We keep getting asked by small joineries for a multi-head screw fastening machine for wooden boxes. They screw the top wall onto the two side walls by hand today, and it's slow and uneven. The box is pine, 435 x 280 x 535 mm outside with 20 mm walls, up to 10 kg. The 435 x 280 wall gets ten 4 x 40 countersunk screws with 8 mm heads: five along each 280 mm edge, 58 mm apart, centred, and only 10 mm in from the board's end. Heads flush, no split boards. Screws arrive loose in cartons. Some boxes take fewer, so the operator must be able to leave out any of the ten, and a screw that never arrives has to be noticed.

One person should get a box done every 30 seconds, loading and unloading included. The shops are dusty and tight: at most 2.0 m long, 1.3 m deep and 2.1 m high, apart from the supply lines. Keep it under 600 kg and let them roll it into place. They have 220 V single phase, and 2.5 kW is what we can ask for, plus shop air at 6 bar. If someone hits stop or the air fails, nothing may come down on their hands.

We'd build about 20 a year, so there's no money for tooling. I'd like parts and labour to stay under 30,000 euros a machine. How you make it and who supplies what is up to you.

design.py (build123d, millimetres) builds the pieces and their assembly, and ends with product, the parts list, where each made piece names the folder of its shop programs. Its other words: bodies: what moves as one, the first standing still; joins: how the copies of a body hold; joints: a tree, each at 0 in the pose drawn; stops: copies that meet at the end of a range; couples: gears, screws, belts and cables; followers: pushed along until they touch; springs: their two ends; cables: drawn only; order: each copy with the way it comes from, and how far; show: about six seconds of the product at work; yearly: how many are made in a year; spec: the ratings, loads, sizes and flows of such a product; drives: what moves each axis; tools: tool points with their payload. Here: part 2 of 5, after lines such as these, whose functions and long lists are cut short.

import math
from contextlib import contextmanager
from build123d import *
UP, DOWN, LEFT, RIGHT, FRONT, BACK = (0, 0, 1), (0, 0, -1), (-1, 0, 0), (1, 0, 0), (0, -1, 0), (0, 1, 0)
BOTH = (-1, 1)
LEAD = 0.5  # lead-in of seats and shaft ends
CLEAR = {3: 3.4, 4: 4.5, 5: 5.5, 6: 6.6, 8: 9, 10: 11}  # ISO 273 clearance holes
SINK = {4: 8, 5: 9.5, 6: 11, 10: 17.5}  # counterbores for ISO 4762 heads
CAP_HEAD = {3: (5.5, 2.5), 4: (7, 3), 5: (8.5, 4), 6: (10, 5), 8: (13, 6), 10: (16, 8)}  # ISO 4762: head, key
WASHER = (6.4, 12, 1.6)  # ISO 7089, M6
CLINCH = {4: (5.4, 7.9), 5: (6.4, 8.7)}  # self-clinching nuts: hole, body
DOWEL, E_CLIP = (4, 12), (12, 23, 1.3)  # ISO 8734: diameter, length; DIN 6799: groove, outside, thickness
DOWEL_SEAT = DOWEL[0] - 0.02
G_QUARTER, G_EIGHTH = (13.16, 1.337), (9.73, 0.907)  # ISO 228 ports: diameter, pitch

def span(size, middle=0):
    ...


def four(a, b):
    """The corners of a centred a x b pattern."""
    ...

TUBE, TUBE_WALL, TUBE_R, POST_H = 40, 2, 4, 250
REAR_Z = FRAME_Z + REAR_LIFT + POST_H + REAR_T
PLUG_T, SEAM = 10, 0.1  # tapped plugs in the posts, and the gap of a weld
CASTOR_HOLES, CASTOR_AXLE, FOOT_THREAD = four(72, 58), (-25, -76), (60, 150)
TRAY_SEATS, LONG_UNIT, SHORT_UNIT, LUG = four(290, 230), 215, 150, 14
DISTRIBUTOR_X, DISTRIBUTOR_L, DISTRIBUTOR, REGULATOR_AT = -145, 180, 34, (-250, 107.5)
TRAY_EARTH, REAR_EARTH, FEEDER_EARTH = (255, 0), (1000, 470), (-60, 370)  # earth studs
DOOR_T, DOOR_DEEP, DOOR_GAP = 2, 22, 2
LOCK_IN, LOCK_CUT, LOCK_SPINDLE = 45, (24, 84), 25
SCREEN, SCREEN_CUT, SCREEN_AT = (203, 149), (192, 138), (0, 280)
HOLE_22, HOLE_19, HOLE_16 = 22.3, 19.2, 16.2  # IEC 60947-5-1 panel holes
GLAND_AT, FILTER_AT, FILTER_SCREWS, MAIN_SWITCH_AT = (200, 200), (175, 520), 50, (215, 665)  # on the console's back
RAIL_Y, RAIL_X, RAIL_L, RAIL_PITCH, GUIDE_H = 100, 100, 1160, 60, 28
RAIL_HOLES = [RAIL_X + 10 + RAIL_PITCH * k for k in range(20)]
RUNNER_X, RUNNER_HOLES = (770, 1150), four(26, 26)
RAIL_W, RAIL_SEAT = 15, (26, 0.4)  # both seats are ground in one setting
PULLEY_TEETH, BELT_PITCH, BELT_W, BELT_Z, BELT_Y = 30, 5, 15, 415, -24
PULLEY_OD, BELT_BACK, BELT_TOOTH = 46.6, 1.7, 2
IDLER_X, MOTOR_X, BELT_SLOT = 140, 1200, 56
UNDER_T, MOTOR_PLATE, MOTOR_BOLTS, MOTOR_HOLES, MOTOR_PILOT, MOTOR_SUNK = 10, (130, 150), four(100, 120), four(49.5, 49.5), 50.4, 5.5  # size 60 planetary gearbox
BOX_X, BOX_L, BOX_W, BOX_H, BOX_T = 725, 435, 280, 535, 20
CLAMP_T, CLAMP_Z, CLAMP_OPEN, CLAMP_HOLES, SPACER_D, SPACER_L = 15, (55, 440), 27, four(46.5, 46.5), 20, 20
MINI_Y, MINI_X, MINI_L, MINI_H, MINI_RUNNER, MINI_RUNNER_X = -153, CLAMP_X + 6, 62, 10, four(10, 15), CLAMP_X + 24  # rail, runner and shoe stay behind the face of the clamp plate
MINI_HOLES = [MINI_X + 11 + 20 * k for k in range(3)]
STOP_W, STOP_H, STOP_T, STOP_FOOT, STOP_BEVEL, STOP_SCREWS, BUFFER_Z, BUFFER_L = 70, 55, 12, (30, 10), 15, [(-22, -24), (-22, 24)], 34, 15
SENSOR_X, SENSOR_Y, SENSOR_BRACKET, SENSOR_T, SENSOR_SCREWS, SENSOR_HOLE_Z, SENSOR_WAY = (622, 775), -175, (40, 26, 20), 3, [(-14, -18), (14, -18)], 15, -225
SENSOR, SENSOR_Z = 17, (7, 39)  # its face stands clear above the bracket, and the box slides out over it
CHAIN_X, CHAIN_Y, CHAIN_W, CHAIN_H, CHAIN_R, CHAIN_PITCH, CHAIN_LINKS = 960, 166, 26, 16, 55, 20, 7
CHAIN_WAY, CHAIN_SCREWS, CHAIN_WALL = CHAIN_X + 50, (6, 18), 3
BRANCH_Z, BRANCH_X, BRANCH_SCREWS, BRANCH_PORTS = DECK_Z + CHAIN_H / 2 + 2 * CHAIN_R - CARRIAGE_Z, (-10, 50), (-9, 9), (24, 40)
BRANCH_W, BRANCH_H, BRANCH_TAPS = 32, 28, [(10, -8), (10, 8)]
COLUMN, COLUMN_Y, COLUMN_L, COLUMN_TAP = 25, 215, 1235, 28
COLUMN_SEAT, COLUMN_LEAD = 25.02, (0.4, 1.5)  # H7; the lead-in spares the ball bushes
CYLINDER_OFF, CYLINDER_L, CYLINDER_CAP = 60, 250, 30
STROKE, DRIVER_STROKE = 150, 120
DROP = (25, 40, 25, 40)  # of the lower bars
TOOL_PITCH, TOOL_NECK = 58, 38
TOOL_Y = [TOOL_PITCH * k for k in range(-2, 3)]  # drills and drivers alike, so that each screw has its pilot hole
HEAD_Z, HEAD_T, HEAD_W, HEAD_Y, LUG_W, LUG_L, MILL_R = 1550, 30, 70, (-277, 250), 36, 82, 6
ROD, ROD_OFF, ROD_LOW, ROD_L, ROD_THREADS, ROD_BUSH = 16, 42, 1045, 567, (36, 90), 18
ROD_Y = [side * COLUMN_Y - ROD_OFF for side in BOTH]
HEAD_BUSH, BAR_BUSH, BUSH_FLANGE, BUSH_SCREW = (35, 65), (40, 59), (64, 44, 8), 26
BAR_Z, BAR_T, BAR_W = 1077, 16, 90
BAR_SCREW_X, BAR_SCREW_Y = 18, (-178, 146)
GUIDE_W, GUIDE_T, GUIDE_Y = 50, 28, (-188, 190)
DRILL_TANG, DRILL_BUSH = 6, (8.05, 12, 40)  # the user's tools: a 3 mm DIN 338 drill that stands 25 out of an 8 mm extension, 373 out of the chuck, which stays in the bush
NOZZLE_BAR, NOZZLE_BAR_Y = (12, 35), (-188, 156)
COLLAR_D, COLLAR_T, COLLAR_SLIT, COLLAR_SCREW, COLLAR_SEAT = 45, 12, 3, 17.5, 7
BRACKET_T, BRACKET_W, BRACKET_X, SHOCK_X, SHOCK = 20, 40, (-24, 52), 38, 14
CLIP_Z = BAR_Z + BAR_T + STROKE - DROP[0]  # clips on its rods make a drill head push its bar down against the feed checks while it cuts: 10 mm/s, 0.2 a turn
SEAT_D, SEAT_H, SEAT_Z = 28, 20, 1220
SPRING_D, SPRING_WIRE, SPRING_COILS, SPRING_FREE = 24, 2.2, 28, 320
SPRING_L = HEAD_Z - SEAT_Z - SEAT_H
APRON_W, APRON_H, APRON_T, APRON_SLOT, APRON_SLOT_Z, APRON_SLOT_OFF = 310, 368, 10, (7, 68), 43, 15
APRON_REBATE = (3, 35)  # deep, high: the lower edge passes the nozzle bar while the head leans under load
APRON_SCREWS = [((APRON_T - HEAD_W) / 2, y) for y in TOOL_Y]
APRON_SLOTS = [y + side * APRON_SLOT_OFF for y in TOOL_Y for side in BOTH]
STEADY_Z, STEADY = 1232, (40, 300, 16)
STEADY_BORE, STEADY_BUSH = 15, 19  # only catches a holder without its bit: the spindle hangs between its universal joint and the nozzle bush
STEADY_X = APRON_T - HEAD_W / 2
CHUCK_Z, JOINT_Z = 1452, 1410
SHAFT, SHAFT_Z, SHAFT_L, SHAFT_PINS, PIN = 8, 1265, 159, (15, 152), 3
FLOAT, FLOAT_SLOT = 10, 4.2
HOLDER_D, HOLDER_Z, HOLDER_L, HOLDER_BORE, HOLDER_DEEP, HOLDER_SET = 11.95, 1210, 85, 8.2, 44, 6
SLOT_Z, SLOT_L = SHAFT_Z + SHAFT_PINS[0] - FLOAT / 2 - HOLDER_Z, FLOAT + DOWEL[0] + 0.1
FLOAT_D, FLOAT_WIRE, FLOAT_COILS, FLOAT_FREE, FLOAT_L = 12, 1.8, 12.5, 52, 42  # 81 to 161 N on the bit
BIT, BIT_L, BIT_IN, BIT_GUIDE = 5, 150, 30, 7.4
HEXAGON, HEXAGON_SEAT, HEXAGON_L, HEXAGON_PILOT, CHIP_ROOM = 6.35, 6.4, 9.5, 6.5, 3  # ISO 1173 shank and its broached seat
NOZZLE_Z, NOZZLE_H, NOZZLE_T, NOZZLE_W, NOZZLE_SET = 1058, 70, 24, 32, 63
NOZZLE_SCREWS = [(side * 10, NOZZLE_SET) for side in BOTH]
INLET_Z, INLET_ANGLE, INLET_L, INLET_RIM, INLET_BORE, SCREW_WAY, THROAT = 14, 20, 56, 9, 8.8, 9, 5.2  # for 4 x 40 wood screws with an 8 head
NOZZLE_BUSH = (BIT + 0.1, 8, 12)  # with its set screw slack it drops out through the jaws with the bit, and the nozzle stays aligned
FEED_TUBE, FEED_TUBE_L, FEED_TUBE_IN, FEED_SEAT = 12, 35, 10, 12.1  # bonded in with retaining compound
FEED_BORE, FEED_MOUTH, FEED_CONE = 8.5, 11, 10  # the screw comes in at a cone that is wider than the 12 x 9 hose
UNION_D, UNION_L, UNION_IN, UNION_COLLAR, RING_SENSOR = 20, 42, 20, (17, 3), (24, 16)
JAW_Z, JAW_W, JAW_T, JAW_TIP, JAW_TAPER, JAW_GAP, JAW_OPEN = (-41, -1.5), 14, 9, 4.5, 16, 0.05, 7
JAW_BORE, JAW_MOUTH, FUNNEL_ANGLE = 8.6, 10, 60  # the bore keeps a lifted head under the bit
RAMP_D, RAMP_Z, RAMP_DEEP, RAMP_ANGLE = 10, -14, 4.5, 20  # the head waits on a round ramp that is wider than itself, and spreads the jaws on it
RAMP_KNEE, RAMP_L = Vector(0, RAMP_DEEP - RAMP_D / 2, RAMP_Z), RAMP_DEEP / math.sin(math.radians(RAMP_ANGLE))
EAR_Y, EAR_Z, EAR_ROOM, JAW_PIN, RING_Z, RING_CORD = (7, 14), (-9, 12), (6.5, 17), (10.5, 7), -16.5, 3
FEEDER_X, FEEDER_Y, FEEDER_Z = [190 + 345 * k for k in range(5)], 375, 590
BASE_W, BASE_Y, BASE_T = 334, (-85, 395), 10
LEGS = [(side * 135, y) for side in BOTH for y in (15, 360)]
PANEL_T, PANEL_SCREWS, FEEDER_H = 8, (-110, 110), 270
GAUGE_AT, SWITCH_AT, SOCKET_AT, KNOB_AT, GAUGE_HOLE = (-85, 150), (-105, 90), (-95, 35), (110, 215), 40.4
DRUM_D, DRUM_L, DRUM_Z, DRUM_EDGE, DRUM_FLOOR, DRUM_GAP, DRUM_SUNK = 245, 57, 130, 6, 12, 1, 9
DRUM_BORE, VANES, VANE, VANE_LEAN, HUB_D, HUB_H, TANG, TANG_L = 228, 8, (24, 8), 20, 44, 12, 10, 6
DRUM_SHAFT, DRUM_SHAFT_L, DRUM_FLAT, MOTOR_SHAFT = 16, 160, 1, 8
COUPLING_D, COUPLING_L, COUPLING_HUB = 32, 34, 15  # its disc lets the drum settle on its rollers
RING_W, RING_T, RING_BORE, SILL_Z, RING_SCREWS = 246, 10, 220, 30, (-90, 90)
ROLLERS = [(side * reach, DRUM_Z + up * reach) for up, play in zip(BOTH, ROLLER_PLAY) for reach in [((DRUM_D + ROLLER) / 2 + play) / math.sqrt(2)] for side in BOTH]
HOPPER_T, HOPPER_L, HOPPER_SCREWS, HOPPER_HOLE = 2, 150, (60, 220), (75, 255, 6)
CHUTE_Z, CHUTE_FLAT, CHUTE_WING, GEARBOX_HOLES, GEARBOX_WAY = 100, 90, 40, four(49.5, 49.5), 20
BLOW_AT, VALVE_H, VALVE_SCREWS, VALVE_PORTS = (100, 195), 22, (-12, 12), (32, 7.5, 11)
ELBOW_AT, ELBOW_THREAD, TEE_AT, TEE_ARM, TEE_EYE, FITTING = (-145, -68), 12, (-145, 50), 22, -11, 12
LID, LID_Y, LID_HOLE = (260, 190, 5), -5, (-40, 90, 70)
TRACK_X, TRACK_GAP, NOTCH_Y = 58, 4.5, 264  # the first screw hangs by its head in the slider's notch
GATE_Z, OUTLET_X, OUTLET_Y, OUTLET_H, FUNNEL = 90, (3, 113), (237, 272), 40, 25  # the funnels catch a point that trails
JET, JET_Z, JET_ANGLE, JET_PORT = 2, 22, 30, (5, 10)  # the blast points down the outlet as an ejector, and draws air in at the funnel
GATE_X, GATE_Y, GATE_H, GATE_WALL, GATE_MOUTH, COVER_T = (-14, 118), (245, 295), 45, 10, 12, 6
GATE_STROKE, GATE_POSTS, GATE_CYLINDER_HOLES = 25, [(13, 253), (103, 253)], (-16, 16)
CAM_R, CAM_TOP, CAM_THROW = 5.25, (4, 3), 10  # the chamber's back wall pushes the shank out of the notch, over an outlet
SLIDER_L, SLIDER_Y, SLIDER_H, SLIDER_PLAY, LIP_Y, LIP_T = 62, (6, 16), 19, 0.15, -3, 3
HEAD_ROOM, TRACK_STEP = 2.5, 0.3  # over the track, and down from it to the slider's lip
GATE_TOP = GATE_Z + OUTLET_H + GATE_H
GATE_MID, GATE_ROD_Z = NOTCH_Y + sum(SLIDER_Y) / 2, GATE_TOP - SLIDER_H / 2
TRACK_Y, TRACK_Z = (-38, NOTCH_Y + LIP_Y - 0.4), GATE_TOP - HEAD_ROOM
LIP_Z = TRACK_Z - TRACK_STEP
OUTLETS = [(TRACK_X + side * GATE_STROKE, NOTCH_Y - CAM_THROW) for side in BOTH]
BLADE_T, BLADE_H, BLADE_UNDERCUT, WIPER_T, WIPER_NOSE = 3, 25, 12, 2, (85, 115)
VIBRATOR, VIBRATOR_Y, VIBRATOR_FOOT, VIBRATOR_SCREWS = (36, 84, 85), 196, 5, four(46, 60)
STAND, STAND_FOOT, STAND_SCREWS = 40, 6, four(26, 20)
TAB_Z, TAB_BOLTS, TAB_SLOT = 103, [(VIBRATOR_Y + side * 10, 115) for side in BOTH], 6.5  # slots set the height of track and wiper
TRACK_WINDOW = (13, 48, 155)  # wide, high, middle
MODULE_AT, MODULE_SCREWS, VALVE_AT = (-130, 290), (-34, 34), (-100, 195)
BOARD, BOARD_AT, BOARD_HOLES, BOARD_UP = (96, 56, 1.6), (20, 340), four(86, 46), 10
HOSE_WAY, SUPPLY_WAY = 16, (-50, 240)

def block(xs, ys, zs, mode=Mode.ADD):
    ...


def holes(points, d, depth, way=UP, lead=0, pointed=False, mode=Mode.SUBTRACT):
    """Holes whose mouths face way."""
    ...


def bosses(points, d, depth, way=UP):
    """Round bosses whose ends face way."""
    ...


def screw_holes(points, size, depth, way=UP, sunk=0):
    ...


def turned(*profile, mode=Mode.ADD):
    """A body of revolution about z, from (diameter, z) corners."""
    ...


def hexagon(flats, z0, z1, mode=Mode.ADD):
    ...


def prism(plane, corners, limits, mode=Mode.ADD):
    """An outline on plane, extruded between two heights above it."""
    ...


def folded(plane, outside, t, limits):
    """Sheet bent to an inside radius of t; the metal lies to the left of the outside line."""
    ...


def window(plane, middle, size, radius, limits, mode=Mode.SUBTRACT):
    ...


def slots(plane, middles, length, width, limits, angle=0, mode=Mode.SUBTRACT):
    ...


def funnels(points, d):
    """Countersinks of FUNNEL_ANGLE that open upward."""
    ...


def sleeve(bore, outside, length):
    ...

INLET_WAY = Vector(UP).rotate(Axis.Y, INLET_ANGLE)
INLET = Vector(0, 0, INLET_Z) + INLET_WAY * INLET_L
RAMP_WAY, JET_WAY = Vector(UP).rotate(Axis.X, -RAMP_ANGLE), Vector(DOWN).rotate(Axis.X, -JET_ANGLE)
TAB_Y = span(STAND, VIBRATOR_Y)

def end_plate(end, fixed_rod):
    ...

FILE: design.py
def make_front_guide_plate():
    return end_plate(0, False)


def make_rear_guide_plate():
    return end_plate(1, False)


def make_front_nozzle_plate():
    return end_plate(0, True)


def make_rear_nozzle_plate():
    return end_plate(1, True)


def make_drill_guide():
    with BuildPart() as bar:
        block(span(GUIDE_W), GUIDE_Y, (0, GUIDE_T))
        screw_holes([(x, y, GUIDE_T) for x in span(2 * BAR_SCREW_X) for y in BAR_SCREW_Y], 6, GUIDE_T, sunk=7)
        holes([(0, y, GUIDE_T) for y in TOOL_Y], DRILL_BUSH[1], GUIDE_T, lead=LEAD)
        holes([(0, ROD_Y[1], GUIDE_T)], E_CLIP[1] + 2, GUIDE_T)
    return bar.part


def make_nozzle_bar():
    width, height = NOZZLE_BAR
    with BuildPart() as bar:
        block(span(width), NOZZLE_BAR_Y, (0, height))
        screw_holes([(0, y, height) for y in BAR_SCREW_Y], 6, height)
        screw_holes([(-width / 2, y + dy, NOZZLE_Z + z - BAR_Z - BAR_T) for y in TOOL_Y for dy, z in NOZZLE_SCREWS], 5, width, LEFT, sunk=5.5)
        screw_holes([(-width / 2, y, NOZZLE_Z + NOZZLE_SET - BAR_Z - BAR_T) for y in TOOL_Y], 4, width, LEFT)  # a key reaches the set screw of each bush
    return bar.part


def make_stop_collar():
    r = COLLAR_D / 2
    with BuildPart() as collar:
        bosses([(0, 0, COLLAR_T)], COLLAR_D, COLLAR_T)
        holes([(0, 0, COLLAR_T)], COLUMN_SEAT, COLLAR_T, lead=LEAD)
        block((0, r), span(COLLAR_SLIT), (0, COLLAR_T), Mode.SUBTRACT)
        holes([(COLLAR_SCREW, r, COLLAR_T / 2)], SINK[4], r - COLLAR_SEAT, BACK)
        screw_holes([(COLLAR_SCREW, r, COLLAR_T / 2)], 4, r, BACK)
        holes([(COLLAR_SCREW, 0, COLLAR_T / 2)], 4, r, BACK)
    return collar.part


def make_buffer_bracket():
    with BuildPart() as bracket:
        window(Plane.XY, (sum(BRACKET_X) / 2, 0), (BRACKET_X[1] - BRACKET_X[0], BRACKET_W), 10, (0, BRACKET_T), Mode.ADD)
        holes([(0, 0, BRACKET_T)], COLUMN_SEAT, BRACKET_T, lead=LEAD)
        holes([(SHOCK_X, 0, BRACKET_T)], SHOCK, BRACKET_T)
        holes([(BRACKET_X[0], 0, BRACKET_T / 2)], 6, -BRACKET_X[0], LEFT)
    return bracket.part


CLIP_GROOVE = (CLIP_Z - ROD_LOW - 0.05, CLIP_Z - ROD_LOW + E_CLIP[2])


def make_hanger_rod():
    low, high = CLIP_GROOVE
    with BuildPart() as rod:
        bosses([(0, 0, ROD_L)], ROD, ROD_L)
        chamfer(rod.edges().filter_by(GeomType.CIRCLE), 1.5)
        turned((E_CLIP[0], low), (ROD, low), (ROD, high), (E_CLIP[0], high), mode=Mode.SUBTRACT)
    return rod.part


def make_spring_seat():
    with BuildPart() as seat:
        bosses([(0, 0, SEAT_H)], SEAT_D, SEAT_H)
        chamfer(seat.edges().filter_by(GeomType.CIRCLE), 1)
        holes([(0, 0, SEAT_H)], ROD + 0.03, SEAT_H, lead=LEAD)
        holes([(SEAT_D / 2, 0, SEAT_H / 2)], 6, SEAT_D / 2, RIGHT)
    return seat.part


def make_return_spring():
    return sleeve(SPRING_D - 2 * SPRING_WIRE, SPRING_D, SPRING_L)


def make_apron():
    """The orange plate that carries the spindle guide under a driver head."""
    with BuildPart() as apron:
        block((0, APRON_T), span(APRON_W), (0, APRON_H))
        block((APRON_T - APRON_REBATE[0], APRON_T), span(APRON_W), (0, APRON_REBATE[1]), Mode.SUBTRACT)
        slots(Plane.YZ, [(y, APRON_SLOT_Z) for y in APRON_SLOTS], APRON_SLOT[1], APRON_SLOT[0], (0, APRON_T), 90)
        holes([(APRON_T / 2, y, APRON_H) for _, y in APRON_SCREWS], 5, 19)
    return apron.part


def make_spindle_guide():
    width, length, height = STEADY
    with BuildPart() as bar:
        block((STEADY_X, STEADY_X + width), span(length), (0, height))
        holes([(0, y, height) for y in TOOL_Y], STEADY_BUSH, height, lead=LEAD)
        holes([(STEADY_X, y, height / 2) for y in APRON_SLOTS], 6, 15, LEFT)
    return bar.part


def make_drive_shaft():
    with BuildPart() as shaft:
        bosses([(0, 0, SHAFT_L)], SHAFT, SHAFT_L)
        chamfer(shaft.edges().filter_by(GeomType.CIRCLE), LEAD)
        for z, d in zip(SHAFT_PINS, (DOWEL_SEAT, PIN)):
            holes([(SHAFT / 2, 0, z)], d, SHAFT, RIGHT)
    return shaft.part


def make_float_spring():
    return sleeve(FLOAT_D - 2 * FLOAT_WIRE, FLOAT_D, FLOAT_L)


def make_bit_holder():
    with BuildPart() as holder:
        bosses([(0, 0, HOLDER_L)], HOLDER_D, HOLDER_L)
        chamfer(holder.edges().filter_by(GeomType.CIRCLE), LEAD)
        holes([(0, 0, HOLDER_L)], HOLDER_BORE, HOLDER_DEEP)
        holes([(0, 0, 0)], HEXAGON_PILOT, BIT_IN + CHIP_ROOM, DOWN)
        holes([(0, 0, 0)], BIT_GUIDE, BIT_IN - HEXAGON_L, DOWN)
        hexagon(HEXAGON_SEAT, BIT_IN - HEXAGON_L, BIT_IN, Mode.SUBTRACT)
        slots(Plane.YZ, [(0, SLOT_Z)], SLOT_L, FLOAT_SLOT, span(HOLDER_D), 90)  # takes the torque from the cross pin
        holes([(0, HOLDER_D / 2, HOLDER_SET)], 3, HOLDER_D / 2, BACK)  # its set screw only keeps the bit from dropping
    return holder.part


def make_nozzle():
    half, slant = NOZZLE_T / 2, math.tan(math.radians(INLET_ANGLE))
    lip = INLET + Vector(BACK).cross(INLET_WAY) * INLET_RIM
    with BuildPart() as nozzle:
        prism(Plane.XZ, [(-half, 0), (half, 0), (half, lip.Z - (lip.X - half) / slant, 5.5), (lip.X, lip.Z), (lip.X - (NOZZLE_H - lip.Z) / slant, NOZZLE_H), (-half, NOZZLE_H)], span(NOZZLE_W))
        for limits in ((EAR_ROOM[0], NOZZLE_W / 2), (-NOZZLE_W / 2, -EAR_ROOM[0])):
            window(Plane.XZ, (0, 0), (JAW_W + 0.2, 2 * EAR_ROOM[1]), 3.5, limits)
        holes([(0, 0, NOZZLE_H)], NOZZLE_BUSH[1] + 0.03, NOZZLE_BUSH[2], lead=LEAD)
        holes([(0, 0, 0)], SCREW_WAY, NOZZLE_H - NOZZLE_BUSH[2], DOWN, pointed=True)
        holes([(-half, 0, NOZZLE_SET)], 4, half, LEFT)
        holes([INLET], INLET_BORE, INLET_L, INLET_WAY)
        holes([INLET], FEED_SEAT, FEED_TUBE_IN, INLET_WAY, pointed=True)
        holes([(-half, side * JAW_PIN[0], JAW_PIN[1]) for side in BOTH], PIN, NOZZLE_T, LEFT)
        holes([(-half, y, z) for y, z in NOZZLE_SCREWS], 5, 14, LEFT)
    return nozzle.part


def make_jaw():
    (tip, top), (inner, outer), (low, high) = JAW_Z, EAR_Y, EAR_Z
    with BuildPart() as jaw:
        prism(Plane.YZ, [(JAW_GAP, tip), (JAW_TIP, tip), (JAW_T, tip + JAW_TAPER), (JAW_T, low - outer + JAW_T, 3), (outer, low), (outer, high, 3), (inner, high, 1.5),
                         (inner, top, 3), (JAW_GAP, top)], span(JAW_W))  # the inner fillet stops the jaw on the nozzle's edge
        holes([(JAW_W / 2, JAW_T + 2.3, RING_Z)], 6, JAW_W, RIGHT)  # groove for the ring
        holes([(JAW_W / 2, *JAW_PIN)], PIN + 0.2, JAW_W, RIGHT)
        holes([(0, 0, top)], THROAT, top - tip)
        holes([(0, 0, top)], JAW_BORE, top - RAMP_Z, pointed=True)
        funnels([(0, 0, top)], JAW_MOUTH)
        holes([(0, 0, high)], JAW_MOUTH, high - top)
        with Locations(RAMP_KNEE):
            Sphere(RAMP_D / 2, rotation=(-RAMP_ANGLE, 0, 0), mode=Mode.SUBTRACT)
        holes([RAMP_KNEE], RAMP_D, RAMP_L, RAMP_WAY)
    return jaw.part


def make_feed_tube():
    """The screw comes in at the top."""
    with BuildPart() as tube:
        turned((FEED_BORE, 0), (FEED_TUBE - 2 * LEAD, 0), (FEED_TUBE, LEAD), (FEED_TUBE, FEED_TUBE_L), (FEED_MOUTH, FEED_TUBE_L), (FEED_BORE, FEED_TUBE_L - FEED_CONE))
    return tube.part


# Feeders

def make_feeder_base():
    with BuildPart() as base:
        block(span(BASE_W), BASE_Y, (-BASE_T, 0))
        holes([(x, y, 0) for x, y in LEGS], 8, BASE_T)
        screw_holes([(x, RING_T / 2, 0) for x in RING_SCREWS], 5, BASE_T)
        holes([(x, y, 0) for x, y in GATE_POSTS], 5, BASE_T)
        holes([(TRACK_X + x, VIBRATOR_Y + y, 0) for x, y in VIBRATOR_SCREWS], 4, BASE_T)
        holes([(MODULE_AT[0], MODULE_AT[1] + y, 0) for y in MODULE_SCREWS] + [(VALVE_AT[0] + x, VALVE_AT[1], 0) for x in VALVE_SCREWS], 4, BASE_T)
        holes([(BOARD_AT[0] + x, BOARD_AT[1] + y, 0) for x, y in BOARD_HOLES], 3, BASE_T)
        holes([(x, y, 0) for x, y in OUTLETS], HOSE_WAY, BASE_T)
        holes([(*ELBOW_AT, 0)], ELBOW_THREAD, BASE_T)
        holes([(*FEEDER_EARTH, 0), (TEE_AT[0] + TEE_EYE, TEE_AT[1], 0)], 4, BASE_T)
        holes([(x, BASE_Y[1], -BASE_T / 2) for x in PANEL_SCREWS], 5, 16, BACK)
    return base.part


def make_feeder_panel():
    with BuildPart() as panel:
        window(Plane.XZ, (0, (FEEDER_H - BASE_T) / 2), (BASE_W, FEEDER_H + BASE_T), 2, (-PANEL_T, 0), Mode.ADD)
        screw_holes([(x, 0, -BASE_T / 2) for x in PANEL_SCREWS], 5, PANEL_T, FRONT)
        holes([(x, 0, z) for x, z in (SWITCH_AT, SOCKET_AT, KNOB_AT)], HOLE_16, PANEL_T, FRONT)
        holes([(GAUGE_AT[0], 0, GAUGE_AT[1])], GAUGE_HOLE, PANEL_T, FRONT)
    return panel.part


def make_ring_plate():
    with BuildPart() as plate:
        block(span(RING_W), (0, RING_T), (0, FEEDER_H))
        holes([(0, 0, DRUM_Z)], RING_BORE, RING_T, FRONT)
        block(span(RING_W), (0, RING_T), (0, SILL_Z))  # keeps a pool of screws in the drum
        holes([(x, 0, z) for x, z in ROLLERS], 8, RING_T, FRONT)
        holes([(x, RING_T / 2, 0) for x in RING_SCREWS], 5, 14, DOWN)
        holes([(x, RING_T / 2, FEEDER_H) for x in RING_SCREWS], 4, 12)
        for side, way in zip(BOTH, (LEFT, RIGHT)):
            holes([(side * RING_W / 2, RING_T / 2, z) for z in HOPPER_SCREWS], 4, 12, way)
    return plate.part


HOPPER_X = RING_W / 2 + HOPPER_T


def make_hopper():
    with BuildPart() as hopper:
        folded(Plane.XY, [(HOPPER_X, 0), (HOPPER_X, HOPPER_L), (-HOPPER_X, HOPPER_L), (-HOPPER_X, 0)], HOPPER_T, (0, FEEDER_H))
        screw_holes([(HOPPER_X, RING_T / 2, z) for z in HOPPER_SCREWS], 4, 2 * HOPPER_X, RIGHT)
        screw_holes([(-HOPPER_X, BLOW_AT[0] + y, BLOW_AT[1]) for y in VALVE_SCREWS], 4, HOPPER_T, LEFT)
        screw_holes([(x, HOPPER_L, DRUM_Z + z) for x, z in GEARBOX_HOLES], 4, HOPPER_T, BACK)
        holes([(0, HOPPER_L, DRUM_Z)], GEARBOX_WAY, HOPPER_T, BACK)
        holes([(HOPPER_X, *HOPPER_HOLE[:2])], HOPPER_HOLE[2], 2 * HOPPER_X, RIGHT)
        window(Plane.XZ, (TRACK_X, TRACK_WINDOW[2]), TRACK_WINDOW[:2], 1, (-HOPPER_L, HOPPER_T - HOPPER_L))
    return hopper.part


CHUTE_RUN = HOPPER_L - HOPPER_T - RING_T
CHUTE_SLOPE = math.atan2(CHUTE_Z - SILL_Z, CHUTE_RUN)

def make_chute():
    """A trough as wide as the sill, whose wings lead the screws out of the hopper's corners; y runs up the slope."""
    length = (CHUTE_RUN - HOPPER_T * math.sin(CHUTE_SLOPE) - SEAM) / math.cos(CHUTE_SLOPE)
    out = Vector(RIGHT).rotate(Axis.Y, -CHUTE_WING)
    wing = Plane((CHUTE_FLAT / 2, 0, 0), x_dir=out, z_dir=out.cross(Vector(BACK)))
    width = ((RING_W - CHUTE_FLAT - SEAM) / 2 - HOPPER_T * out.Z) / out.X
    start, skew = wing.from_local_coords((HOPPER_T, 0, -HOPPER_T)), out.Z * math.tan(CHUTE_SLOPE)
    with BuildPart() as chute:
        folded(Plane.XZ, [(0, -HOPPER_T), (CHUTE_FLAT / 2 + HOPPER_T * math.tan(math.radians(CHUTE_WING / 2)), -HOPPER_T), (start.X, start.Z)], HOPPER_T, (-length, -HOPPER_T * skew))
        prism(wing, [(HOPPER_T, HOPPER_T * skew), (width, width * skew), (width, length + (width - HOPPER_T) * skew), (HOPPER_T, length)], (-HOPPER_T, 0))
        mirror(about=Plane.YZ)
    return chute.part


def make_lid():
    with BuildPart() as lid:
        window(Plane.XY, (0, LID_Y + LID[1] / 2), LID[:2], 4, (0, LID[2]), Mode.ADD)
        screw_holes([(x, RING_T / 2, LID[2]) for x in RING_SCREWS], 4, LID[2])
        holes([(*LID_HOLE[:2], LID[2])], LID_HOLE[2], LID[2])  # for filling
    return lid.part


def make_drum():
    """A cup with its face on z = 0 and vanes that lean forward, so that they carry the screws above the track."""
    with BuildPart() as drum:
        bosses([(0, 0, DRUM_L)], DRUM_D, DRUM_L)
        fillet(drum.edges().sort_by(Axis.Z)[0], DRUM_EDGE)
        with BuildSketch(Plane.XY.offset(DRUM_FLOOR)) as room:
            Circle(DRUM_BORE / 2)
            with PolarLocations(DRUM_BORE / 2, VANES):
                SlotOverall(2 * VANE[0], VANE[1], rotation=VANE_LEAN, mode=Mode.SUBTRACT)
            fillet([corner for corner in room.vertices() if math.hypot(corner.X, corner.Y) > DRUM_BORE / 2 - 1], 9)
        extrude(amount=DRUM_L, mode=Mode.SUBTRACT)
        bosses([(0, 0, DRUM_FLOOR + HUB_H)], HUB_D, HUB_H)
        window(Plane.XY, (0, 0), (DRUM_SHAFT + 6, TANG), 3.5, (DRUM_FLOOR + HUB_H - TANG_L, DRUM_FLOOR + HUB_H))
        screw_holes([(0, 0, 0)], 6, DRUM_L, DOWN)
        holes([(0, 0, 0)], WASHER[1] + 1, DRUM_SUNK, DOWN)
    return drum.part


def make_drum_shaft():
    with BuildPart() as shaft:
        bosses([(0, 0, DRUM_SHAFT_L)], DRUM_SHAFT, DRUM_SHAFT_L)
        chamfer(shaft.edges().filter_by(GeomType.CIRCLE), LEAD)
        for side in BOTH:
            block(span(DRUM_SHAFT), (side * (TANG - 0.1) / 2, side * DRUM_SHAFT), (0, TANG_L), Mode.SUBTRACT)
        holes([(0, 0, 0)], 6, 16, DOWN)
        block(span(DRUM_SHAFT), (DRUM_SHAFT / 2 - DRUM_FLAT, DRUM_SHAFT), (DRUM_SHAFT_L - COUPLING_HUB, DRUM_SHAFT_L), Mode.SUBTRACT)
    return shaft.part


def make_track_blade():
    """The level track is two of these; its end is undercut, so that a swinging shank comes free."""
    (y0, y1), (tab0, tab1), low = TRACK_Y, TAB_Y, TRACK_Z - BLADE_H
    with BuildPart() as blade:
        prism(Plane.YZ, [(y0, TRACK_Z), (y0, low), (tab0, low, 4), (tab0, TAB_Z, 3), (tab1, TAB_Z, 3), (tab1, low, 4), (y1 - BLADE_UNDERCUT, low), (y1, TRACK_Z - LIP_T), (y1, TRACK_Z)], (0, BLADE_T))
        slots(Plane.YZ, TAB_BOLTS, TAB_SLOT, CLEAR[4], (0, BLADE_T), 90)
    return blade.part


def make_wiper():
    """Holds the heads down on the track; its slanted nose sheds screws that lie on top, back into the hopper."""
    half, roof, (tip, shoulder), end = TRACK_GAP / 2 + BLADE_T, TRACK_Z + HEAD_ROOM, WIPER_NOSE, GATE_Y[0] - 1
    with BuildPart() as wiper:
        folded(Plane.XZ, [(half + WIPER_T, TAB_Z), (half + WIPER_T, roof + WIPER_T), (-half, roof + WIPER_T)], WIPER_T, (-TAB_Y[1], -TAB_Y[0]))
        prism(Plane.XY, [(TRACK_GAP / 2, tip), (TRACK_GAP / 2, end), (-half, end), (-half, shoulder)], (roof, roof + WIPER_T))
        slots(Plane.YZ, TAB_BOLTS, TAB_SLOT, CLEAR[4], (half, half + WIPER_T), 90)
    return wiper.part


def make_track_stand():
    with BuildPart() as stand:
        block(span(STAND), span(STAND), (0, STAND_FOOT))
        block(span(TRACK_GAP), span(STAND), (0, STAND))
        screw_holes([(TRACK_GAP / 2, y - VIBRATOR_Y, z - VIBRATOR[2]) for y, z in TAB_BOLTS], 4, TRACK_GAP, RIGHT)
        screw_holes([(x, y, STAND_FOOT) for x, y in STAND_SCREWS], 4, STAND_FOOT)
    return stand.part


JETS = [Vector(x, OUTLET_Y[1] - JET_PORT[1] + JET / 2, GATE_Z + JET_Z) for x, _ in OUTLETS]  # where each jet leaves its port
JET_L = JET_Z / math.cos(math.radians(JET_ANGLE))


def make_outlet_block():
    top = GATE_Z + OUTLET_H
    with BuildPart() as outlet:
        block(OUTLET_X, OUTLET_Y, (GATE_Z, top))
        holes([(x, y, top) for x, y in OUTLETS], SCREW_WAY, OUTLET_H)
        funnels([(x, y, top) for x, y in OUTLETS], FUNNEL)
        holes([(x, y, GATE_Z) for x, y in OUTLETS], FEED_SEAT, FEED_TUBE_IN, DOWN, pointed=True)
        holes([(jet.X, OUTLET_Y[1], jet.Z) for jet in JETS], *JET_PORT, BACK)
        holes([jet + JET_WAY * JET_L for jet in JETS], JET, JET_L, JET_WAY)
        screw_holes([(x, y, top) for x, y in GATE_POSTS], 5, OUTLET_H)
    return outlet.part


def make_escapement_block():
    low, (front, back), (dwell, behind) = GATE_TOP - GATE_H, SLIDER_Y, CAM_TOP
    with BuildPart() as gate:
        block(GATE_X, GATE_Y, (low, GATE_TOP))
        for edge, floor in ((front, GATE_TOP - SLIDER_H), (LIP_Y, LIP_Z - LIP_T - SLIDER_PLAY)):  # the slider's way, open at one end
            window(Plane.XY, (GATE_X[1], NOTCH_Y + (edge + back) / 2), (2 * (GATE_X[1] - GATE_X[0] - GATE_WALL), back - edge + 2 * SLIDER_PLAY), 5.1, (floor, GATE_TOP))
        with BuildSketch(Plane.XY.offset(low)):
            Polygon(*OUTLETS, *[(x, NOTCH_Y + behind - CAM_R) for x in span(-2 * dwell, TRACK_X)], align=None)
            offset(amount=CAM_R)
        extrude(amount=GATE_H, mode=Mode.SUBTRACT)
        block(span(GATE_MOUTH, TRACK_X), (GATE_Y[0], NOTCH_Y - CAM_THROW), (low, GATE_TOP), Mode.SUBTRACT)
        screw_holes([(x, y, GATE_TOP) for x, y in GATE_POSTS], 5, GATE_H)
        holes([(GATE_X[0], GATE_MID, GATE_ROD_Z)], 7, GATE_WALL + 2, LEFT)
        holes([(GATE_X[0], GATE_MID + y, GATE_ROD_Z) for y in GATE_CYLINDER_HOLES], 3, 9, LEFT)
    return gate.part


def make_slider():
    """Its thin lip parts the first screw from the queue right under the heads, and carries it to either side."""
    xs, (front, back), face = span(SLIDER_L, TRACK_X), [NOTCH_Y + y for y in SLIDER_Y], NOTCH_Y + LIP_Y
    with BuildPart() as slider:
        block(xs, (face, front), (LIP_Z - LIP_T, LIP_Z))
        slots(Plane.XY, [(TRACK_X, face)], TRACK_GAP - 2 * LIP_Y, TRACK_GAP, (LIP_Z - LIP_T, LIP_Z), 90)
        chamfer(slider.edges().filter_by(Axis.Z).group_by(Axis.Y)[0].sort_by(Axis.X)[1:3], LEAD)
        block(xs, (front, back), (GATE_TOP - SLIDER_H + SLIDER_PLAY, GATE_TOP - SLIDER_PLAY))
        holes([(xs[0], GATE_MID, GATE_ROD_Z)], 4, 12, LEFT)
    return slider.part


def make_escapement_cover():
    with BuildPart() as cover:
        block(GATE_X, GATE_Y, (0, COVER_T))
        screw_holes([(x, y, COVER_T) for x, y in GATE_POSTS], 5, COVER_T)
    return cover.part


def make_feeder_board():
    with BuildPart() as board:
        block(span(BOARD[0]), span(BOARD[1]), (0, BOARD[2]))
        holes([(x, y, BOARD[2]) for x, y in BOARD_HOLES], 3.2, BOARD[2])
    return board.part


# Standard parts

def make_screw(d, length):
    (head, key), tip = CAP_HEAD[d], min(0.12 * d, 0.6)
    with BuildPart() as screw:
        turned((0, -length), (d - 2 * tip, -length), (d, tip - length), (d, 0), (head, 0), (head, 0.9 * d), (0.9 * head, d), (0, d))
        hexagon(key, 0.45 * d, d, Mode.SUBTRACT)
    return screw.part


def make_set_screw(d, length):
    tip = min(0.12 * d, 0.6)
    with BuildPart() as screw:
        turned((0, -length), (d - 2 * tip, -length), (d, tip - length), (d, 0), (0, 0))
        hexagon(d / 2, -min(0.52 * d, length / 2), 0, Mode.SUBTRACT)
    return screw.part


def make_nut(d, flats, height):
    corners = flats / math.cos(math.radians(30))
    with BuildPart() as nut:
        turned((d, 0), (flats - 0.1, 0), (corners + 0.1, height / 10), (corners + 0.1, 0.9 * height), (flats - 0.1, height), (d, height))
        hexagon(flats, 0, height, Mode.INTERSECT)
    return nut.part


def make_insert_nut():
    with BuildPart() as nut:
        add(make_nut(4, 7, 3.2))
        turned((4, 3.2), (6.6, 3.2), (5.6, 5), (4, 5))
    return nut.part


def revolved(*profile):
    with BuildPart() as part:
        turned(*profile)
    return part.part


def make_spring_pin(length):
    with BuildPart() as pin:
        turned((PIN - 1.2, 0), (PIN - 0.6, 0), (PIN, 0.6), (PIN, length - 0.6), (PIN - 0.6, length), (PIN - 1.2, length))
        block((0, PIN), span(0.36), (0, length), Mode.SUBTRACT)
    return pin.part


def make_dowel():
    d, length = DOWEL
    return revolved((0, 0), (d - 0.3, 0), (d, 0.6), (d, length - 0.2), (d - 0.4, length), (0, length))


def make_e_clip():
    groove, outside, t = E_CLIP
    with BuildPart() as clip:
        add(sleeve(*E_CLIP))
        block((-outside, 0), span(0.85 * groove), (0, t), Mode.SUBTRACT)
    return clip.part


def make_clinch_nut(d):
    shank, body = CLINCH[d]
    return revolved((d, -0.9), (shank, -0.9), (shank, 0), (body, 0), (body, 2), (d, 2))


def make_standoff(d, flats, length):
    with BuildPart() as standoff:
        hexagon(flats, 0, length)
        bosses([(0, 0, 0)], d, 1.6 * d)
        holes([(0, 0, length)], d, 2.4 * d)
    return standoff.part


def make_levelling_foot():
    with BuildPart() as foot:
        turned((0, 4), (100, 4), (100, 10), (92, 13), (34, 42), (16, 44), (16, FOOT_THREAD[1]), (0, FOOT_THREAD[1]))
        hexagon(22, 44, 56)
    return foot.part


def make_foot_sole():
    return revolved((0, 0), (102, 0), (102, 4), (0, 4))


def make_feeder_leg():
    return revolved((0, 12), (8, 12), (8, FEEDER_Z - REAR_Z), (0, FEEDER_Z - REAR_Z))


def make_leg_base():
    return revolved((0, 0), (50, 0), (50, 7), (44, 14), (22, 24), (18, 30), (8, 30), (8, 12), (0, 12))


def make_castor_fork():
    x, z = CASTOR_AXLE
    with BuildPart() as fork:
        window(Plane.XY, (0, 0), (92, 78), 8, (-4, 0), Mode.ADD)
        screw_holes([(u, v, 0) for u, v in CASTOR_HOLES], 8, 4)
        bosses([(0, 0, -4)], 58, 20)
        for limits in ((16, 19), (-19, -16)):
            prism(Plane.XZ, [(-21, -20), (x - 14, z - 12, 8), (x + 12, z - 12, 8), (21, -20)], limits)
        bosses([(x, 22, z)], 12, 44, BACK)
    return fork.part


def make_castor_wheel():
    with BuildPart() as wheel:
        bosses([(CASTOR_AXLE[0], 15, CASTOR_AXLE[1])], 75, 30, BACK)
        chamfer(wheel.edges().filter_by(GeomType.CIRCLE), 4)
        bosses([(CASTOR_AXLE[0], 16, CASTOR_AXLE[1])], 22, 32, BACK)
        holes([(CASTOR_AXLE[0], 16, CASTOR_AXLE[1])], 12, 32, BACK)
    return wheel.part


def make_lock_case():
    with BuildPart() as case:
        window(Plane.XY, (0, 0), (29, 92), 2, (0, 3), Mode.ADD)
        block(span(LOCK_CUT[0] - 0.4), span(LOCK_CUT[1] - 0.4), (-20, 0))
        window(Plane.XY, (0, 8), (17, 58), 3, (1.5, 3))
        window(Plane.XY, (0, 8), (14, 55), 2, (1.5, 3), Mode.ADD)  # swing handle, folded flush
        holes([(0, -32, 3)], 13, 1)
        holes([(0, LOCK_SPINDLE, -20)], 10.1, 15, DOWN)
    return case.part


def make_lock_clamp():
    with BuildPart() as clamp:
        block(span(32), span(92), (-DOOR_T - 8, -DOOR_T))
        block(span(LOCK_CUT[0] - 0.4), span(LOCK_CUT[1] - 0.4), (-20, 0), Mode.SUBTRACT)
    return clamp.part


def make_lock_cam():
    with BuildPart() as cam:
        bosses([(0, LOCK_SPINDLE, -5)], 10, TUBE - 2)
        slots(Plane.XY, [(24, LOCK_SPINDLE)], 68, 20, (-TUBE - 3, -TUBE), mode=Mode.ADD)
    return cam.part


def guide_rail(length, width, height, holes_x, size, sunk):
    with BuildPart() as rail:
        block((0, length), span(width), (0, height))
        for side in BOTH:
            block((0, length), (side * width / 2, side * width * 0.38), (0.55 * height, 0.8 * height), Mode.SUBTRACT)  # ball tracks
        screw_holes([(x, 0, height) for x in holes_x], size, height)
        holes([(x, 0, height) for x in holes_x], CAP_HEAD[size][0] + 0.5, sunk)
    return rail.part


def rail_room(length, width, height):
    """The rail's way through a runner, whose balls reach into the tracks."""
    block(span(length), span(0.76 * width + 0.1), (0, height), Mode.SUBTRACT)
    for limits in ((0, 0.55 * height + 0.05), (0.8 * height - 0.05, height + 0.05)):
        block(span(length), span(width + 0.1), limits, Mode.SUBTRACT)


def make_shuttle_rail():
    return guide_rail(RAIL_L, RAIL_W, 15, [x - RAIL_X for x in RAIL_HOLES], 4, 5.3)


def make_runner():
    with BuildPart() as runner:
        block(span(39.4), span(34), (4.3, GUIDE_H))
        block(span(61.4), span(33), (4.8, GUIDE_H - 1))
        rail_room(62, RAIL_W, 15)
        holes([(x, y, GUIDE_H) for x, y in RUNNER_HOLES], 4, 6)
    return runner.part


def make_clamp_rail():
    return guide_rail(MINI_L, 9, 6.5, [x - MINI_X for x in MINI_HOLES], 3, 3.5)


def make_clamp_runner():
    with BuildPart() as runner:
        block(span(19), span(20), (2, MINI_H))
        block(span(29), span(19.6), (2.2, MINI_H - 0.3))
        rail_room(30, 9, 6.5)
        holes([(x, y, MINI_H) for x, y in MINI_RUNNER], 3, 4)
    return runner.part


def make_shuttle_motor():
    with BuildPart() as motor:
        window(Plane.XY, (0, 0), (60, 60), 4, (-10, 0), Mode.ADD)
        bosses([(0, 0, 0)], 58, 45)  # gearbox
        window(Plane.XY, (0, 0), (60, 60), 6, (-150, -45), Mode.ADD)
        bosses([(0, 0, -150)], 50, 18)  # encoder
        bosses([(0, 0, 2)], 50, 2)
        holes([(x, y, 0) for x, y in MOTOR_HOLES], 5, 10)
        holes([(0, 0, 2)], 14.1, 40)
    return motor.part


def make_motor_shaft():
    with BuildPart() as shaft:
        turned((0, -38), (14, -38), (14, 36), (12, 37), (0, 37))
        block((4, 9), span(5), (12, 36))  # DIN 6885 key
    return shaft.part


def pulley_rim(z):
    """An HTD 5M wheel between two flanges, from z up."""
    turned((0, z), (51, z), (51, z + 1.5), (PULLEY_OD, z + 1.5), (PULLEY_OD, z + 18.5), (51, z + 18.5), (51, z + 20), (0, z + 20))
    with Locations((0, 0, z + 10)), PolarLocations(PULLEY_OD / 2, PULLEY_TEETH):
        Box(4.3, 3.1, 17, mode=Mode.SUBTRACT)


def make_drive_pulley():
    with BuildPart() as pulley:
        pulley_rim(0)
        bosses([(0, 0, 0)], 33, 8)
        holes([(0, 0, 20)], 14.02, 28)
        block((0, 9.3), span(5), (-8, 20), Mode.SUBTRACT)
        holes([(0, 16.5, -4)], 5, 16.5, BACK)
    return pulley.part


def make_idler_pulley():
    with BuildPart() as pulley:
        pulley_rim(0)
        holes([(0, 0, 0)], 21.99, 12, DOWN)  # M7
        holes([(0, 0, 20)], 19, 8)
    return pulley.part


def make_belt():
    length, r = MOTOR_X - IDLER_X, PULLEY_OD / 2
    with BuildPart() as belt:
        with BuildSketch(Plane.XY.offset(-BELT_W / 2)):
            SlotCenterToCenter(length, PULLEY_OD + 2 * BELT_BACK)
            SlotCenterToCenter(length, PULLEY_OD, mode=Mode.SUBTRACT)
            with Locations((0, BELT_TOOTH / 2 - r)):
                Rectangle(length - 30, BELT_TOOTH)
        extrude(amount=BELT_W)
    return belt.part


def make_rubber_buffer():
    return revolved((0, -10), (6, -10), (6, 0), (20, 0), (20, BUFFER_L - 2), (16, BUFFER_L), (0, BUFFER_L))


def make_shuttle_sensor():
    with BuildPart() as sensor:
        window(Plane.XY, (0, -SENSOR_T - SENSOR / 2), (SENSOR, SENSOR), 2, SENSOR_Z, Mode.ADD)
        screw_holes([(x, -SENSOR_T, SENSOR_HOLE_Z) for x in span(10.5)], 3, SENSOR, BACK)
    return sensor.part


def chain_links():
    """The links next to a bracket, which stay straight over the whole travel; they run along -x."""
    length = CHAIN_LINKS * CHAIN_PITCH
    middles = [(-CHAIN_PITCH * (k + 0.5), 0) for k in range(CHAIN_LINKS)]
    block((-length, 0), span(CHAIN_W - 2), span(CHAIN_H - 4))
    for middle in middles:
        window(Plane.XZ, middle, (CHAIN_PITCH - 1, CHAIN_H), 4, span(CHAIN_W), Mode.ADD)
    block((-length, 0), span(CHAIN_W - 2 * CHAIN_WALL), span(CHAIN_H - 3), Mode.SUBTRACT)


def make_chain_fixed_end():
    floor = CHAIN_WALL - CHAIN_H / 2
    with BuildPart() as end:
        chain_links()
        block((0, sum(CHAIN_SCREWS)), span(CHAIN_W), span(CHAIN_H))
        block((0, sum(CHAIN_SCREWS)), span(CHAIN_W - 2 * CHAIN_WALL), (floor, CHAIN_H), Mode.SUBTRACT)
        screw_holes([(x, 0, floor) for x in CHAIN_SCREWS], 4, CHAIN_WALL)
    return end.part


def make_chain_moving_end():
    """Its tongue lies on the branch block."""
    top = BRANCH_H / 2 + CHAIN_WALL
    with BuildPart() as end:
        chain_links()
        block((-CHAIN_PITCH, 0), span(CHAIN_W - 2 * CHAIN_WALL), (0, CHAIN_H), Mode.SUBTRACT)  # the reed switch's lead comes in
        for side in BOTH:
            block((-CHAIN_PITCH / 2, 0), (side * (CHAIN_W / 2 - CHAIN_WALL), side * CHAIN_W / 2), (0, top))
        block((-CHAIN_PITCH / 2, 26), span(CHAIN_W), (BRANCH_H / 2, top))
        screw_holes([(x - BRANCH_X[0], y, top) for x, y in BRANCH_TAPS], 4, CHAIN_WALL)
    return end.part


def make_branch_block():
    """The chain ends on its left face; each of the two lines leaves by two ports on top."""
    with BuildPart() as branch:
        block(BRANCH_X, span(BRANCH_W), span(BRANCH_H))
        holes([(x, y, BRANCH_H / 2) for x, y in BRANCH_TAPS], 4, 9)
        bosses([(x, y, 24) for x in BRANCH_PORTS for y in span(BRANCH_W / 2)], 12, 10)
        screw_holes([(0, BRANCH_W / 2, z) for z in BRANCH_SCREWS], 4, BRANCH_W, BACK, sunk=4.5)
    return branch.part


CLAMP_BODY, CLAMP_PORTS = (65.5, 75), (-9, -66)


def make_clamp_cylinder():
    side, length = CLAMP_BODY
    with BuildPart() as body:
        window(Plane.XY, (0, 0), (side, side), 6.5, (-length, 0), Mode.ADD)
        with Locations((0, 0, -length / 2)), PolarLocations(side / 2, 4), Locations((0, -12), (0, 12)):
            Box(6, 4.5, length, mode=Mode.SUBTRACT)  # sensor grooves
        holes([(0, 0, -15)], 50, 45)
        holes([(0, 0, 0)], 16.1, 15)
        holes([(x, y, 0) for x, y in CLAMP_HOLES], 8, length)
        holes([(0, side / 2, z) for z in CLAMP_PORTS], G_EIGHTH[0], 7, BACK)
    return body.part


REED_END = (CLAMP_BODY[0] / 2 + 2, 12, -38)  # where the lead leaves


def make_reed_switch():  # it closes only where the clamp stops on a box
    x, y, z = REED_END
    with BuildPart() as switch:
        block((x - 5, x + 2), span(4.5, y), (z, z + 24))
    return switch.part


def make_clamp_rod():
    tip = 8 + CLAMP_OPEN
    return revolved((0, tip - 68), (49.9, tip - 68), (49.9, tip - 53), (16, tip - 53), (16, tip), (10, tip), (10, tip - 18), (0, tip - 18))


CYLINDER_PORTS = (CYLINDER_CAP / 2, CYLINDER_L - CYLINDER_CAP / 2)


def make_cylinder_caps(cylinder):
    _, face, pilot, pitch, size, rod = cylinder
    with BuildPart() as caps:
        for z in CYLINDER_PORTS:
            window(Plane.XY, (0, 0), (face, face), 4, span(CYLINDER_CAP, z), Mode.ADD)
        bosses([(0, 0, 0)], pilot, 18)
        holes([(0, 0, CYLINDER_CAP)], rod + 0.1, CYLINDER_CAP + 18)
        holes([(x, y, 0) for x, y in four(pitch, pitch)], size, 16, DOWN)
        holes([(x, y, CYLINDER_L) for x, y in four(pitch, pitch)], size + 3, 4)
        holes([(0, face / 2, z) for z in CYLINDER_PORTS], G_QUARTER[0], 10, BACK)
    return caps.part


def make_cylinder_barrel(cylinder):
    bore, face, _, pitch, _, _ = cylinder
    top, length = CYLINDER_L - CYLINDER_CAP, CYLINDER_L - 2 * CYLINDER_CAP
    with BuildPart() as barrel:
        with BuildSketch(Plane.XY.offset(CYLINDER_CAP)):
            Circle(bore / 2 + 3.5)
            for angle in (45, 135):
                SlotOverall(math.hypot(pitch, pitch) + 11, 12, rotation=angle)  # lobes over the tie rods
            Circle(bore / 2, mode=Mode.SUBTRACT)
        extrude(amount=length)
        for z in (CYLINDER_CAP + 30, top - 25):
            block(span(8), (bore / 2 + 2, face / 2 + 3), span(24, z))  # reed switches
    return barrel.part


def make_cylinder_rod(cylinder):
    bore, _, _, _, _, rod = cylinder
    top = CYLINDER_L - CYLINDER_CAP
    low = CYLINDER_CAP + STROKE
    return revolved((0, -54), (10, -54), (12, -53), (12, -30), (rod, -30), (rod, low), (bore - 0.1, low), (bore - 0.1, top), (0, top))


FLOATING_JOINT = 37


def make_floating_joint():
    with BuildPart() as joint:
        turned((0, -22), (10, -22), (12, -21), (12, 0), (30, 0), (30, 20), (26, 24), (0, 24))
        hexagon(19, 24, FLOATING_JOINT)
        holes([(0, 0, FLOATING_JOINT)], 12, 18)
    return joint.part


def make_flow_control(port):
    """A push-in elbow with a needle: the tube leaves along x."""
    with BuildPart() as valve:
        turned((0, -6), (port, -6), (port, 0), (15, 0), (15, 22), (5, 22), (5, 27), (10, 27), (10, 32), (0, 32))
        bosses([(22, 0, 14)], 12, 22, RIGHT)
    return valve.part


def make_check_valve():
    with BuildPart() as valve:
        add(make_flow_control(G_QUARTER[0]))
        bosses([(0, 13, 14)], 6, 8, BACK)  # bleed button
    return valve.part


def make_hose_union():
    (collar, neck), waist = UNION_COLLAR, UNION_L - UNION_IN
    return revolved((FEED_TUBE, 0), (collar, 0), (collar, neck), (UNION_D, neck + 1), (UNION_D, UNION_L - neck - 1), (collar, UNION_L - neck), (collar, UNION_L), (FEED_TUBE, UNION_L),
                    (FEED_TUBE, waist), (SCREW_WAY, waist), (SCREW_WAY, UNION_IN), (FEED_TUBE, UNION_IN))


def make_screw_sensor():
    d, length = RING_SENSOR
    with BuildPart() as sensor:
        add(sleeve(FEED_TUBE, d, length))
        holes([(0, 0, 0)], *UNION_COLLAR, DOWN)
        bosses([(d / 2 + 6, 0, length / 2)], 8, 8, RIGHT)
    return sensor.part


def make_air_elbow():
    """Screwed through a feeder's base: the air comes from below and leaves along y."""
    with BuildPart() as elbow:
        bosses([(0, 0, 0)], ELBOW_THREAD, BASE_T + 6)
        hexagon(17, 0, 5)
        window(Plane.XY, (0, 0), (FITTING + 2, FITTING + 2), 3, (5, 20), Mode.ADD)
        bosses([(0, TEE_ARM, FITTING)], FITTING, TEE_ARM, BACK)
    return elbow.part


def make_air_tee():
    r = FITTING / 2
    with BuildPart() as tee:
        for way in (FRONT, BACK, UP):
            end = Vector(0, 0, FITTING) + Vector(way) * TEE_ARM
            bosses([end], FITTING - 3, TEE_ARM, way)
            bosses([end], FITTING + 1, 2, way)  # release collar
            bosses([end - Vector(way) * 3], FITTING, TEE_ARM - r - 3, way)
        block(span(FITTING + 1), span(FITTING + 1), (0, FITTING + r + 0.5))
        block((TEE_EYE - 5, 0), span(FITTING + 1), (0, 3))
        screw_holes([(TEE_EYE, 0, 3)], 4, 3)
    return tee.part


def make_push_in_fitting():
    return revolved((2.5, -4), (5, -4), (5, 0), (10, 0), (10, 16), (4, 16), (4, 4), (2.5, 4))


def column_bush(outside, length):
    long, wide, t = BUSH_FLANGE
    with BuildPart() as bush:
        slots(Plane.XY, [(0, 0)], long, wide, (0, t), mode=Mode.ADD)
        turned((0, 0), (outside, 0), (outside, t - length + 1), (outside - 2, t - length), (0, t - length))
        holes([(0, 0, t)], COLUMN + 0.04, length)
        screw_holes([(x, 0, t) for x in span(2 * BUSH_SCREW)], 5, t, sunk=5.2)
    return bush.part


def make_feed_check():
    with BuildPart() as check:
        turned((0, -112), (12, -112), (12, -105), (SHOCK, -105), (SHOCK, 10), (5.1, 10), (5.1, -DROP[0]), (0, -DROP[0]))
        hexagon(19, 0, 6)
        holes([(0, 0, 6)], 5.1, 6)
    return check.part


def make_check_plunger():
    top = COLLAR_T + BUSH_FLANGE[2] + DROP[0]
    return revolved((0, 0), (5, 0), (5, top - 7), (10, top - 7), (10, top), (0, top))


def make_driver_body():
    """Origin: the underside of the head plate."""
    return revolved((12.1, -75), (26, -75), (34, -66), (34, -38), (31, -37), (31, -33), (37, -32), (37, -2), (TOOL_NECK, -1), (TOOL_NECK, HEAD_T), (47, HEAD_T), (48, 36), (48, 88), (0, 88), (0, -40), (12.1, -40))


def make_driver_cap():
    with BuildPart() as cap:
        turned((0, 88), (48, 88), (49, 120), (47, 140), (40, 156), (27, 166), (0, 166))
        with Locations((0, 0, 128)), PolarLocations(24, 8):
            Box(4, 3, 18, mode=Mode.SUBTRACT)  # vents
        window(Plane.XZ, (0, 103), (12, 20), 2, (-27, -20), Mode.ADD)  # reversing switch, turned away from the row's cylinder
        holes([(24, 0, 149)], 6, 7, RIGHT)  # the case's screw
        bosses([(19, 0, 149)], 4.5, 2, RIGHT)
    return cap.part


PLUG_TOP = 222


def make_driver_plug():
    return revolved((0, 166), (20, 166), (20, 176), (18, 177), (17, 200), (11, PLUG_TOP), (0, PLUG_TOP))


def make_driver_chuck():
    low = CHUCK_Z - HEAD_Z
    with BuildPart() as chuck:
        turned((0, low), (15, low), (15, -76), (12, -76), (12, -40), (0, -40))
        hexagon(HEXAGON_SEAT, low, low + 20, Mode.SUBTRACT)
        holes([(0, 7.5, low + 10)], 4, 7.5, BACK)
    return chuck.part


def make_universal_joint():
    top = CHUCK_Z - JOINT_Z
    with BuildPart() as joint:
        turned((0, 0), (14, 0), (14, 17), (10, 20), (14, 23), (14, 27), (10, 30), (13, 33), (13, top), (0, top))
        hexagon(HEXAGON, top, top + 19)
        holes([(0, 0, 0)], SHAFT + 0.02, SHAFT_Z + SHAFT_L - JOINT_Z, DOWN)
        holes([(7, 0, SHAFT_Z + SHAFT_PINS[1] - JOINT_Z)], PIN, 14, RIGHT)
    return joint.part


def make_set_collar():
    with BuildPart() as collar:
        turned((SHAFT + 0.03, 0), (20, 0), (20, 10), (SHAFT + 0.03, 10))
        holes([(10, 0, 5)], 4, 10, RIGHT)
    return collar.part


def make_bit():
    with BuildPart() as bit:
        turned((0, 0), (1.5, 0), (BIT, 4), (BIT, BIT_L), (0, BIT_L))
        for x, y in four(4.2, 4.2):
            block(span(3, x), span(3, y), (0, 7), Mode.SUBTRACT)  # No. 2 cross
        hexagon(HEXAGON, BIT_L - BIT_IN, BIT_L)
    return bit.part


def make_jaw_ring():  # a round cord, stretched round the jaws
    with BuildPart() as ring:
        with BuildSketch(Plane.XY.offset(-RING_CORD / 2)):
            RectangleRounded(JAW_W + 2 * RING_CORD, 2 * (JAW_T - 0.6 + RING_CORD), RING_CORD + 0.3)
            RectangleRounded(JAW_W, 2 * (JAW_T - 0.6), 0.3, mode=Mode.SUBTRACT)
        extrude(amount=RING_CORD)
        chamfer(ring.edges().filter_by(Plane.XY), 0.3 * RING_CORD)
    return ring.part


NIPPLE_TOP = 164


def make_drill_body():
    return revolved((10.1, -14), (27, -14), (27, -8), (30, -7), (30, 0), (TOOL_NECK, 1), (TOOL_NECK, HEAD_T), (41, HEAD_T), (41, 53), (42.5, 53), (42.5, 57), (41, 57), (41, 88), (32, 104),
                    (32, 122), (17, 124), (17, 138), (10, 138), (10, 146), (13, 147), (13, 152), (8, 153), (8, NIPPLE_TOP), (0, NIPPLE_TOP), (0, 10), (10.1, 10))

def make_drill_chuck():
    with BuildPart() as chuck:
        turned((DRILL_TANG, -50), (13, -50), (21, -42), (21, -31), (27, -30), (27, -17), (24, -15), (10, -15), (10, 10), (0, 10), (0, -28), (DRILL_TANG, -28))
        with Locations((0, 0, -37)), PolarLocations(10, 3):
            Cylinder(2, 6, rotation=(0, 90, 0), mode=Mode.SUBTRACT)  # key holes
    return chuck.part


def make_box():
    with BuildPart() as box:
        block((0, BOX_L), span(BOX_W), (0, BOX_H))
        block((BOX_T, BOX_L - BOX_T), span(BOX_W), (BOX_T, BOX_H - BOX_T), Mode.SUBTRACT)
        holes([(x, y, BOX_H) for x in (BOX_T / 2, BOX_L - BOX_T / 2) for y in TOOL_Y], 4, BOX_T, lead=2)  # the room of a driven 4 x 40 screw with its 8 head
        for z in (BOX_T, BOX_H - BOX_T - LEAD):  # the joints of the boards
            with BuildSketch(Plane.XY.offset(z)), Locations((BOX_L / 2, 0)):
                Rectangle(BOX_L, BOX_W)
                Rectangle(BOX_L - 2 * LEAD, BOX_W - 2 * LEAD, mode=Mode.SUBTRACT)
            extrude(amount=LEAD, mode=Mode.SUBTRACT)
    return box.part


def make_unit(length, width, height):
    """A cased electrical unit with a fixing lug at each end, a terminal ledge and cooling slots."""
    with BuildPart() as unit:
        block(span(length), span(width), (0, height))
        block(span(length + 2 * LUG), span(min(width, 40)), (0, 3))
        screw_holes([(x, 0, 3) for x in span(length + LUG)], 4, 3)
        block((length / 2 - 14, length / 2), span(width), (0.6 * height, height), Mode.SUBTRACT)
        with Locations((-length / 4, 0, height)), GridLocations(7, 0, 4, 1):
            Box(3, 0.6 * width, 3, mode=Mode.SUBTRACT)
    return unit.part


STATIONS = [32 * (k - 2.5) for k in range(6)]


def make_valve_manifold():
    with BuildPart() as manifold:
        block(span(LONG_UNIT), span(60), (0, 25))
        block(span(LONG_UNIT + 2 * LUG), span(40), (0, 3))
        screw_holes([(x, 0, 3) for x in span(LONG_UNIT + LUG)], 4, 3)
        for x in STATIONS:
            block(span(22, x), (-35, 35), (25, 60))
            block(span(20, x), (-75, -35), (28, 58))  # coil
    return manifold.part


BRANCHES = [26 * (k - 2.5) for k in range(6)]


def make_air_distributor():
    with BuildPart() as bar:
        block(span(DISTRIBUTOR_L), span(DISTRIBUTOR), (0, DISTRIBUTOR))
        block(span(DISTRIBUTOR_L + 2 * LUG), span(DISTRIBUTOR), (0, 3))
        screw_holes([(x, 0, 3) for x in span(DISTRIBUTOR_L + LUG)], 4, 3)
        bosses([(x, 0, DISTRIBUTOR + 12) for x in BRANCHES], 16, 12)  # push-in ports
    return bar.part


def make_filter_regulator():
    """Filter, regulator and dump valve; its back lies on y = 0."""
    with BuildPart() as unit:
        block(span(110), (0, 55), span(40))
        bosses([(25, 30, -20)], 42, 90)
        bosses([(25, 30, 70)], 34, 50)
        bosses([(25, 72, 0)], 38, 17, BACK)
        block(span(26, -35), (15, 45), (20, 55))
        holes([(x, 0, 0) for x in span(FILTER_SCREWS)], 5, 12, FRONT)
    return unit.part


def make_touch_screen():
    with BuildPart() as screen:
        window(Plane.XY, (0, 0), SCREEN, 8, (0, 6), Mode.ADD)
        chamfer(screen.edges().group_by(Axis.Z)[-1], 2)
        window(Plane.XY, (0, 0), [size - 1 for size in SCREEN_CUT], 3, (-30, 0), Mode.ADD)
        block(span(145), span(92, 4), (4, 6), Mode.SUBTRACT)
    return screen.part


def make_screen_glass():
    with BuildPart() as glass:
        block(span(145), span(92, 4), (4, 5.5))
    return glass.part
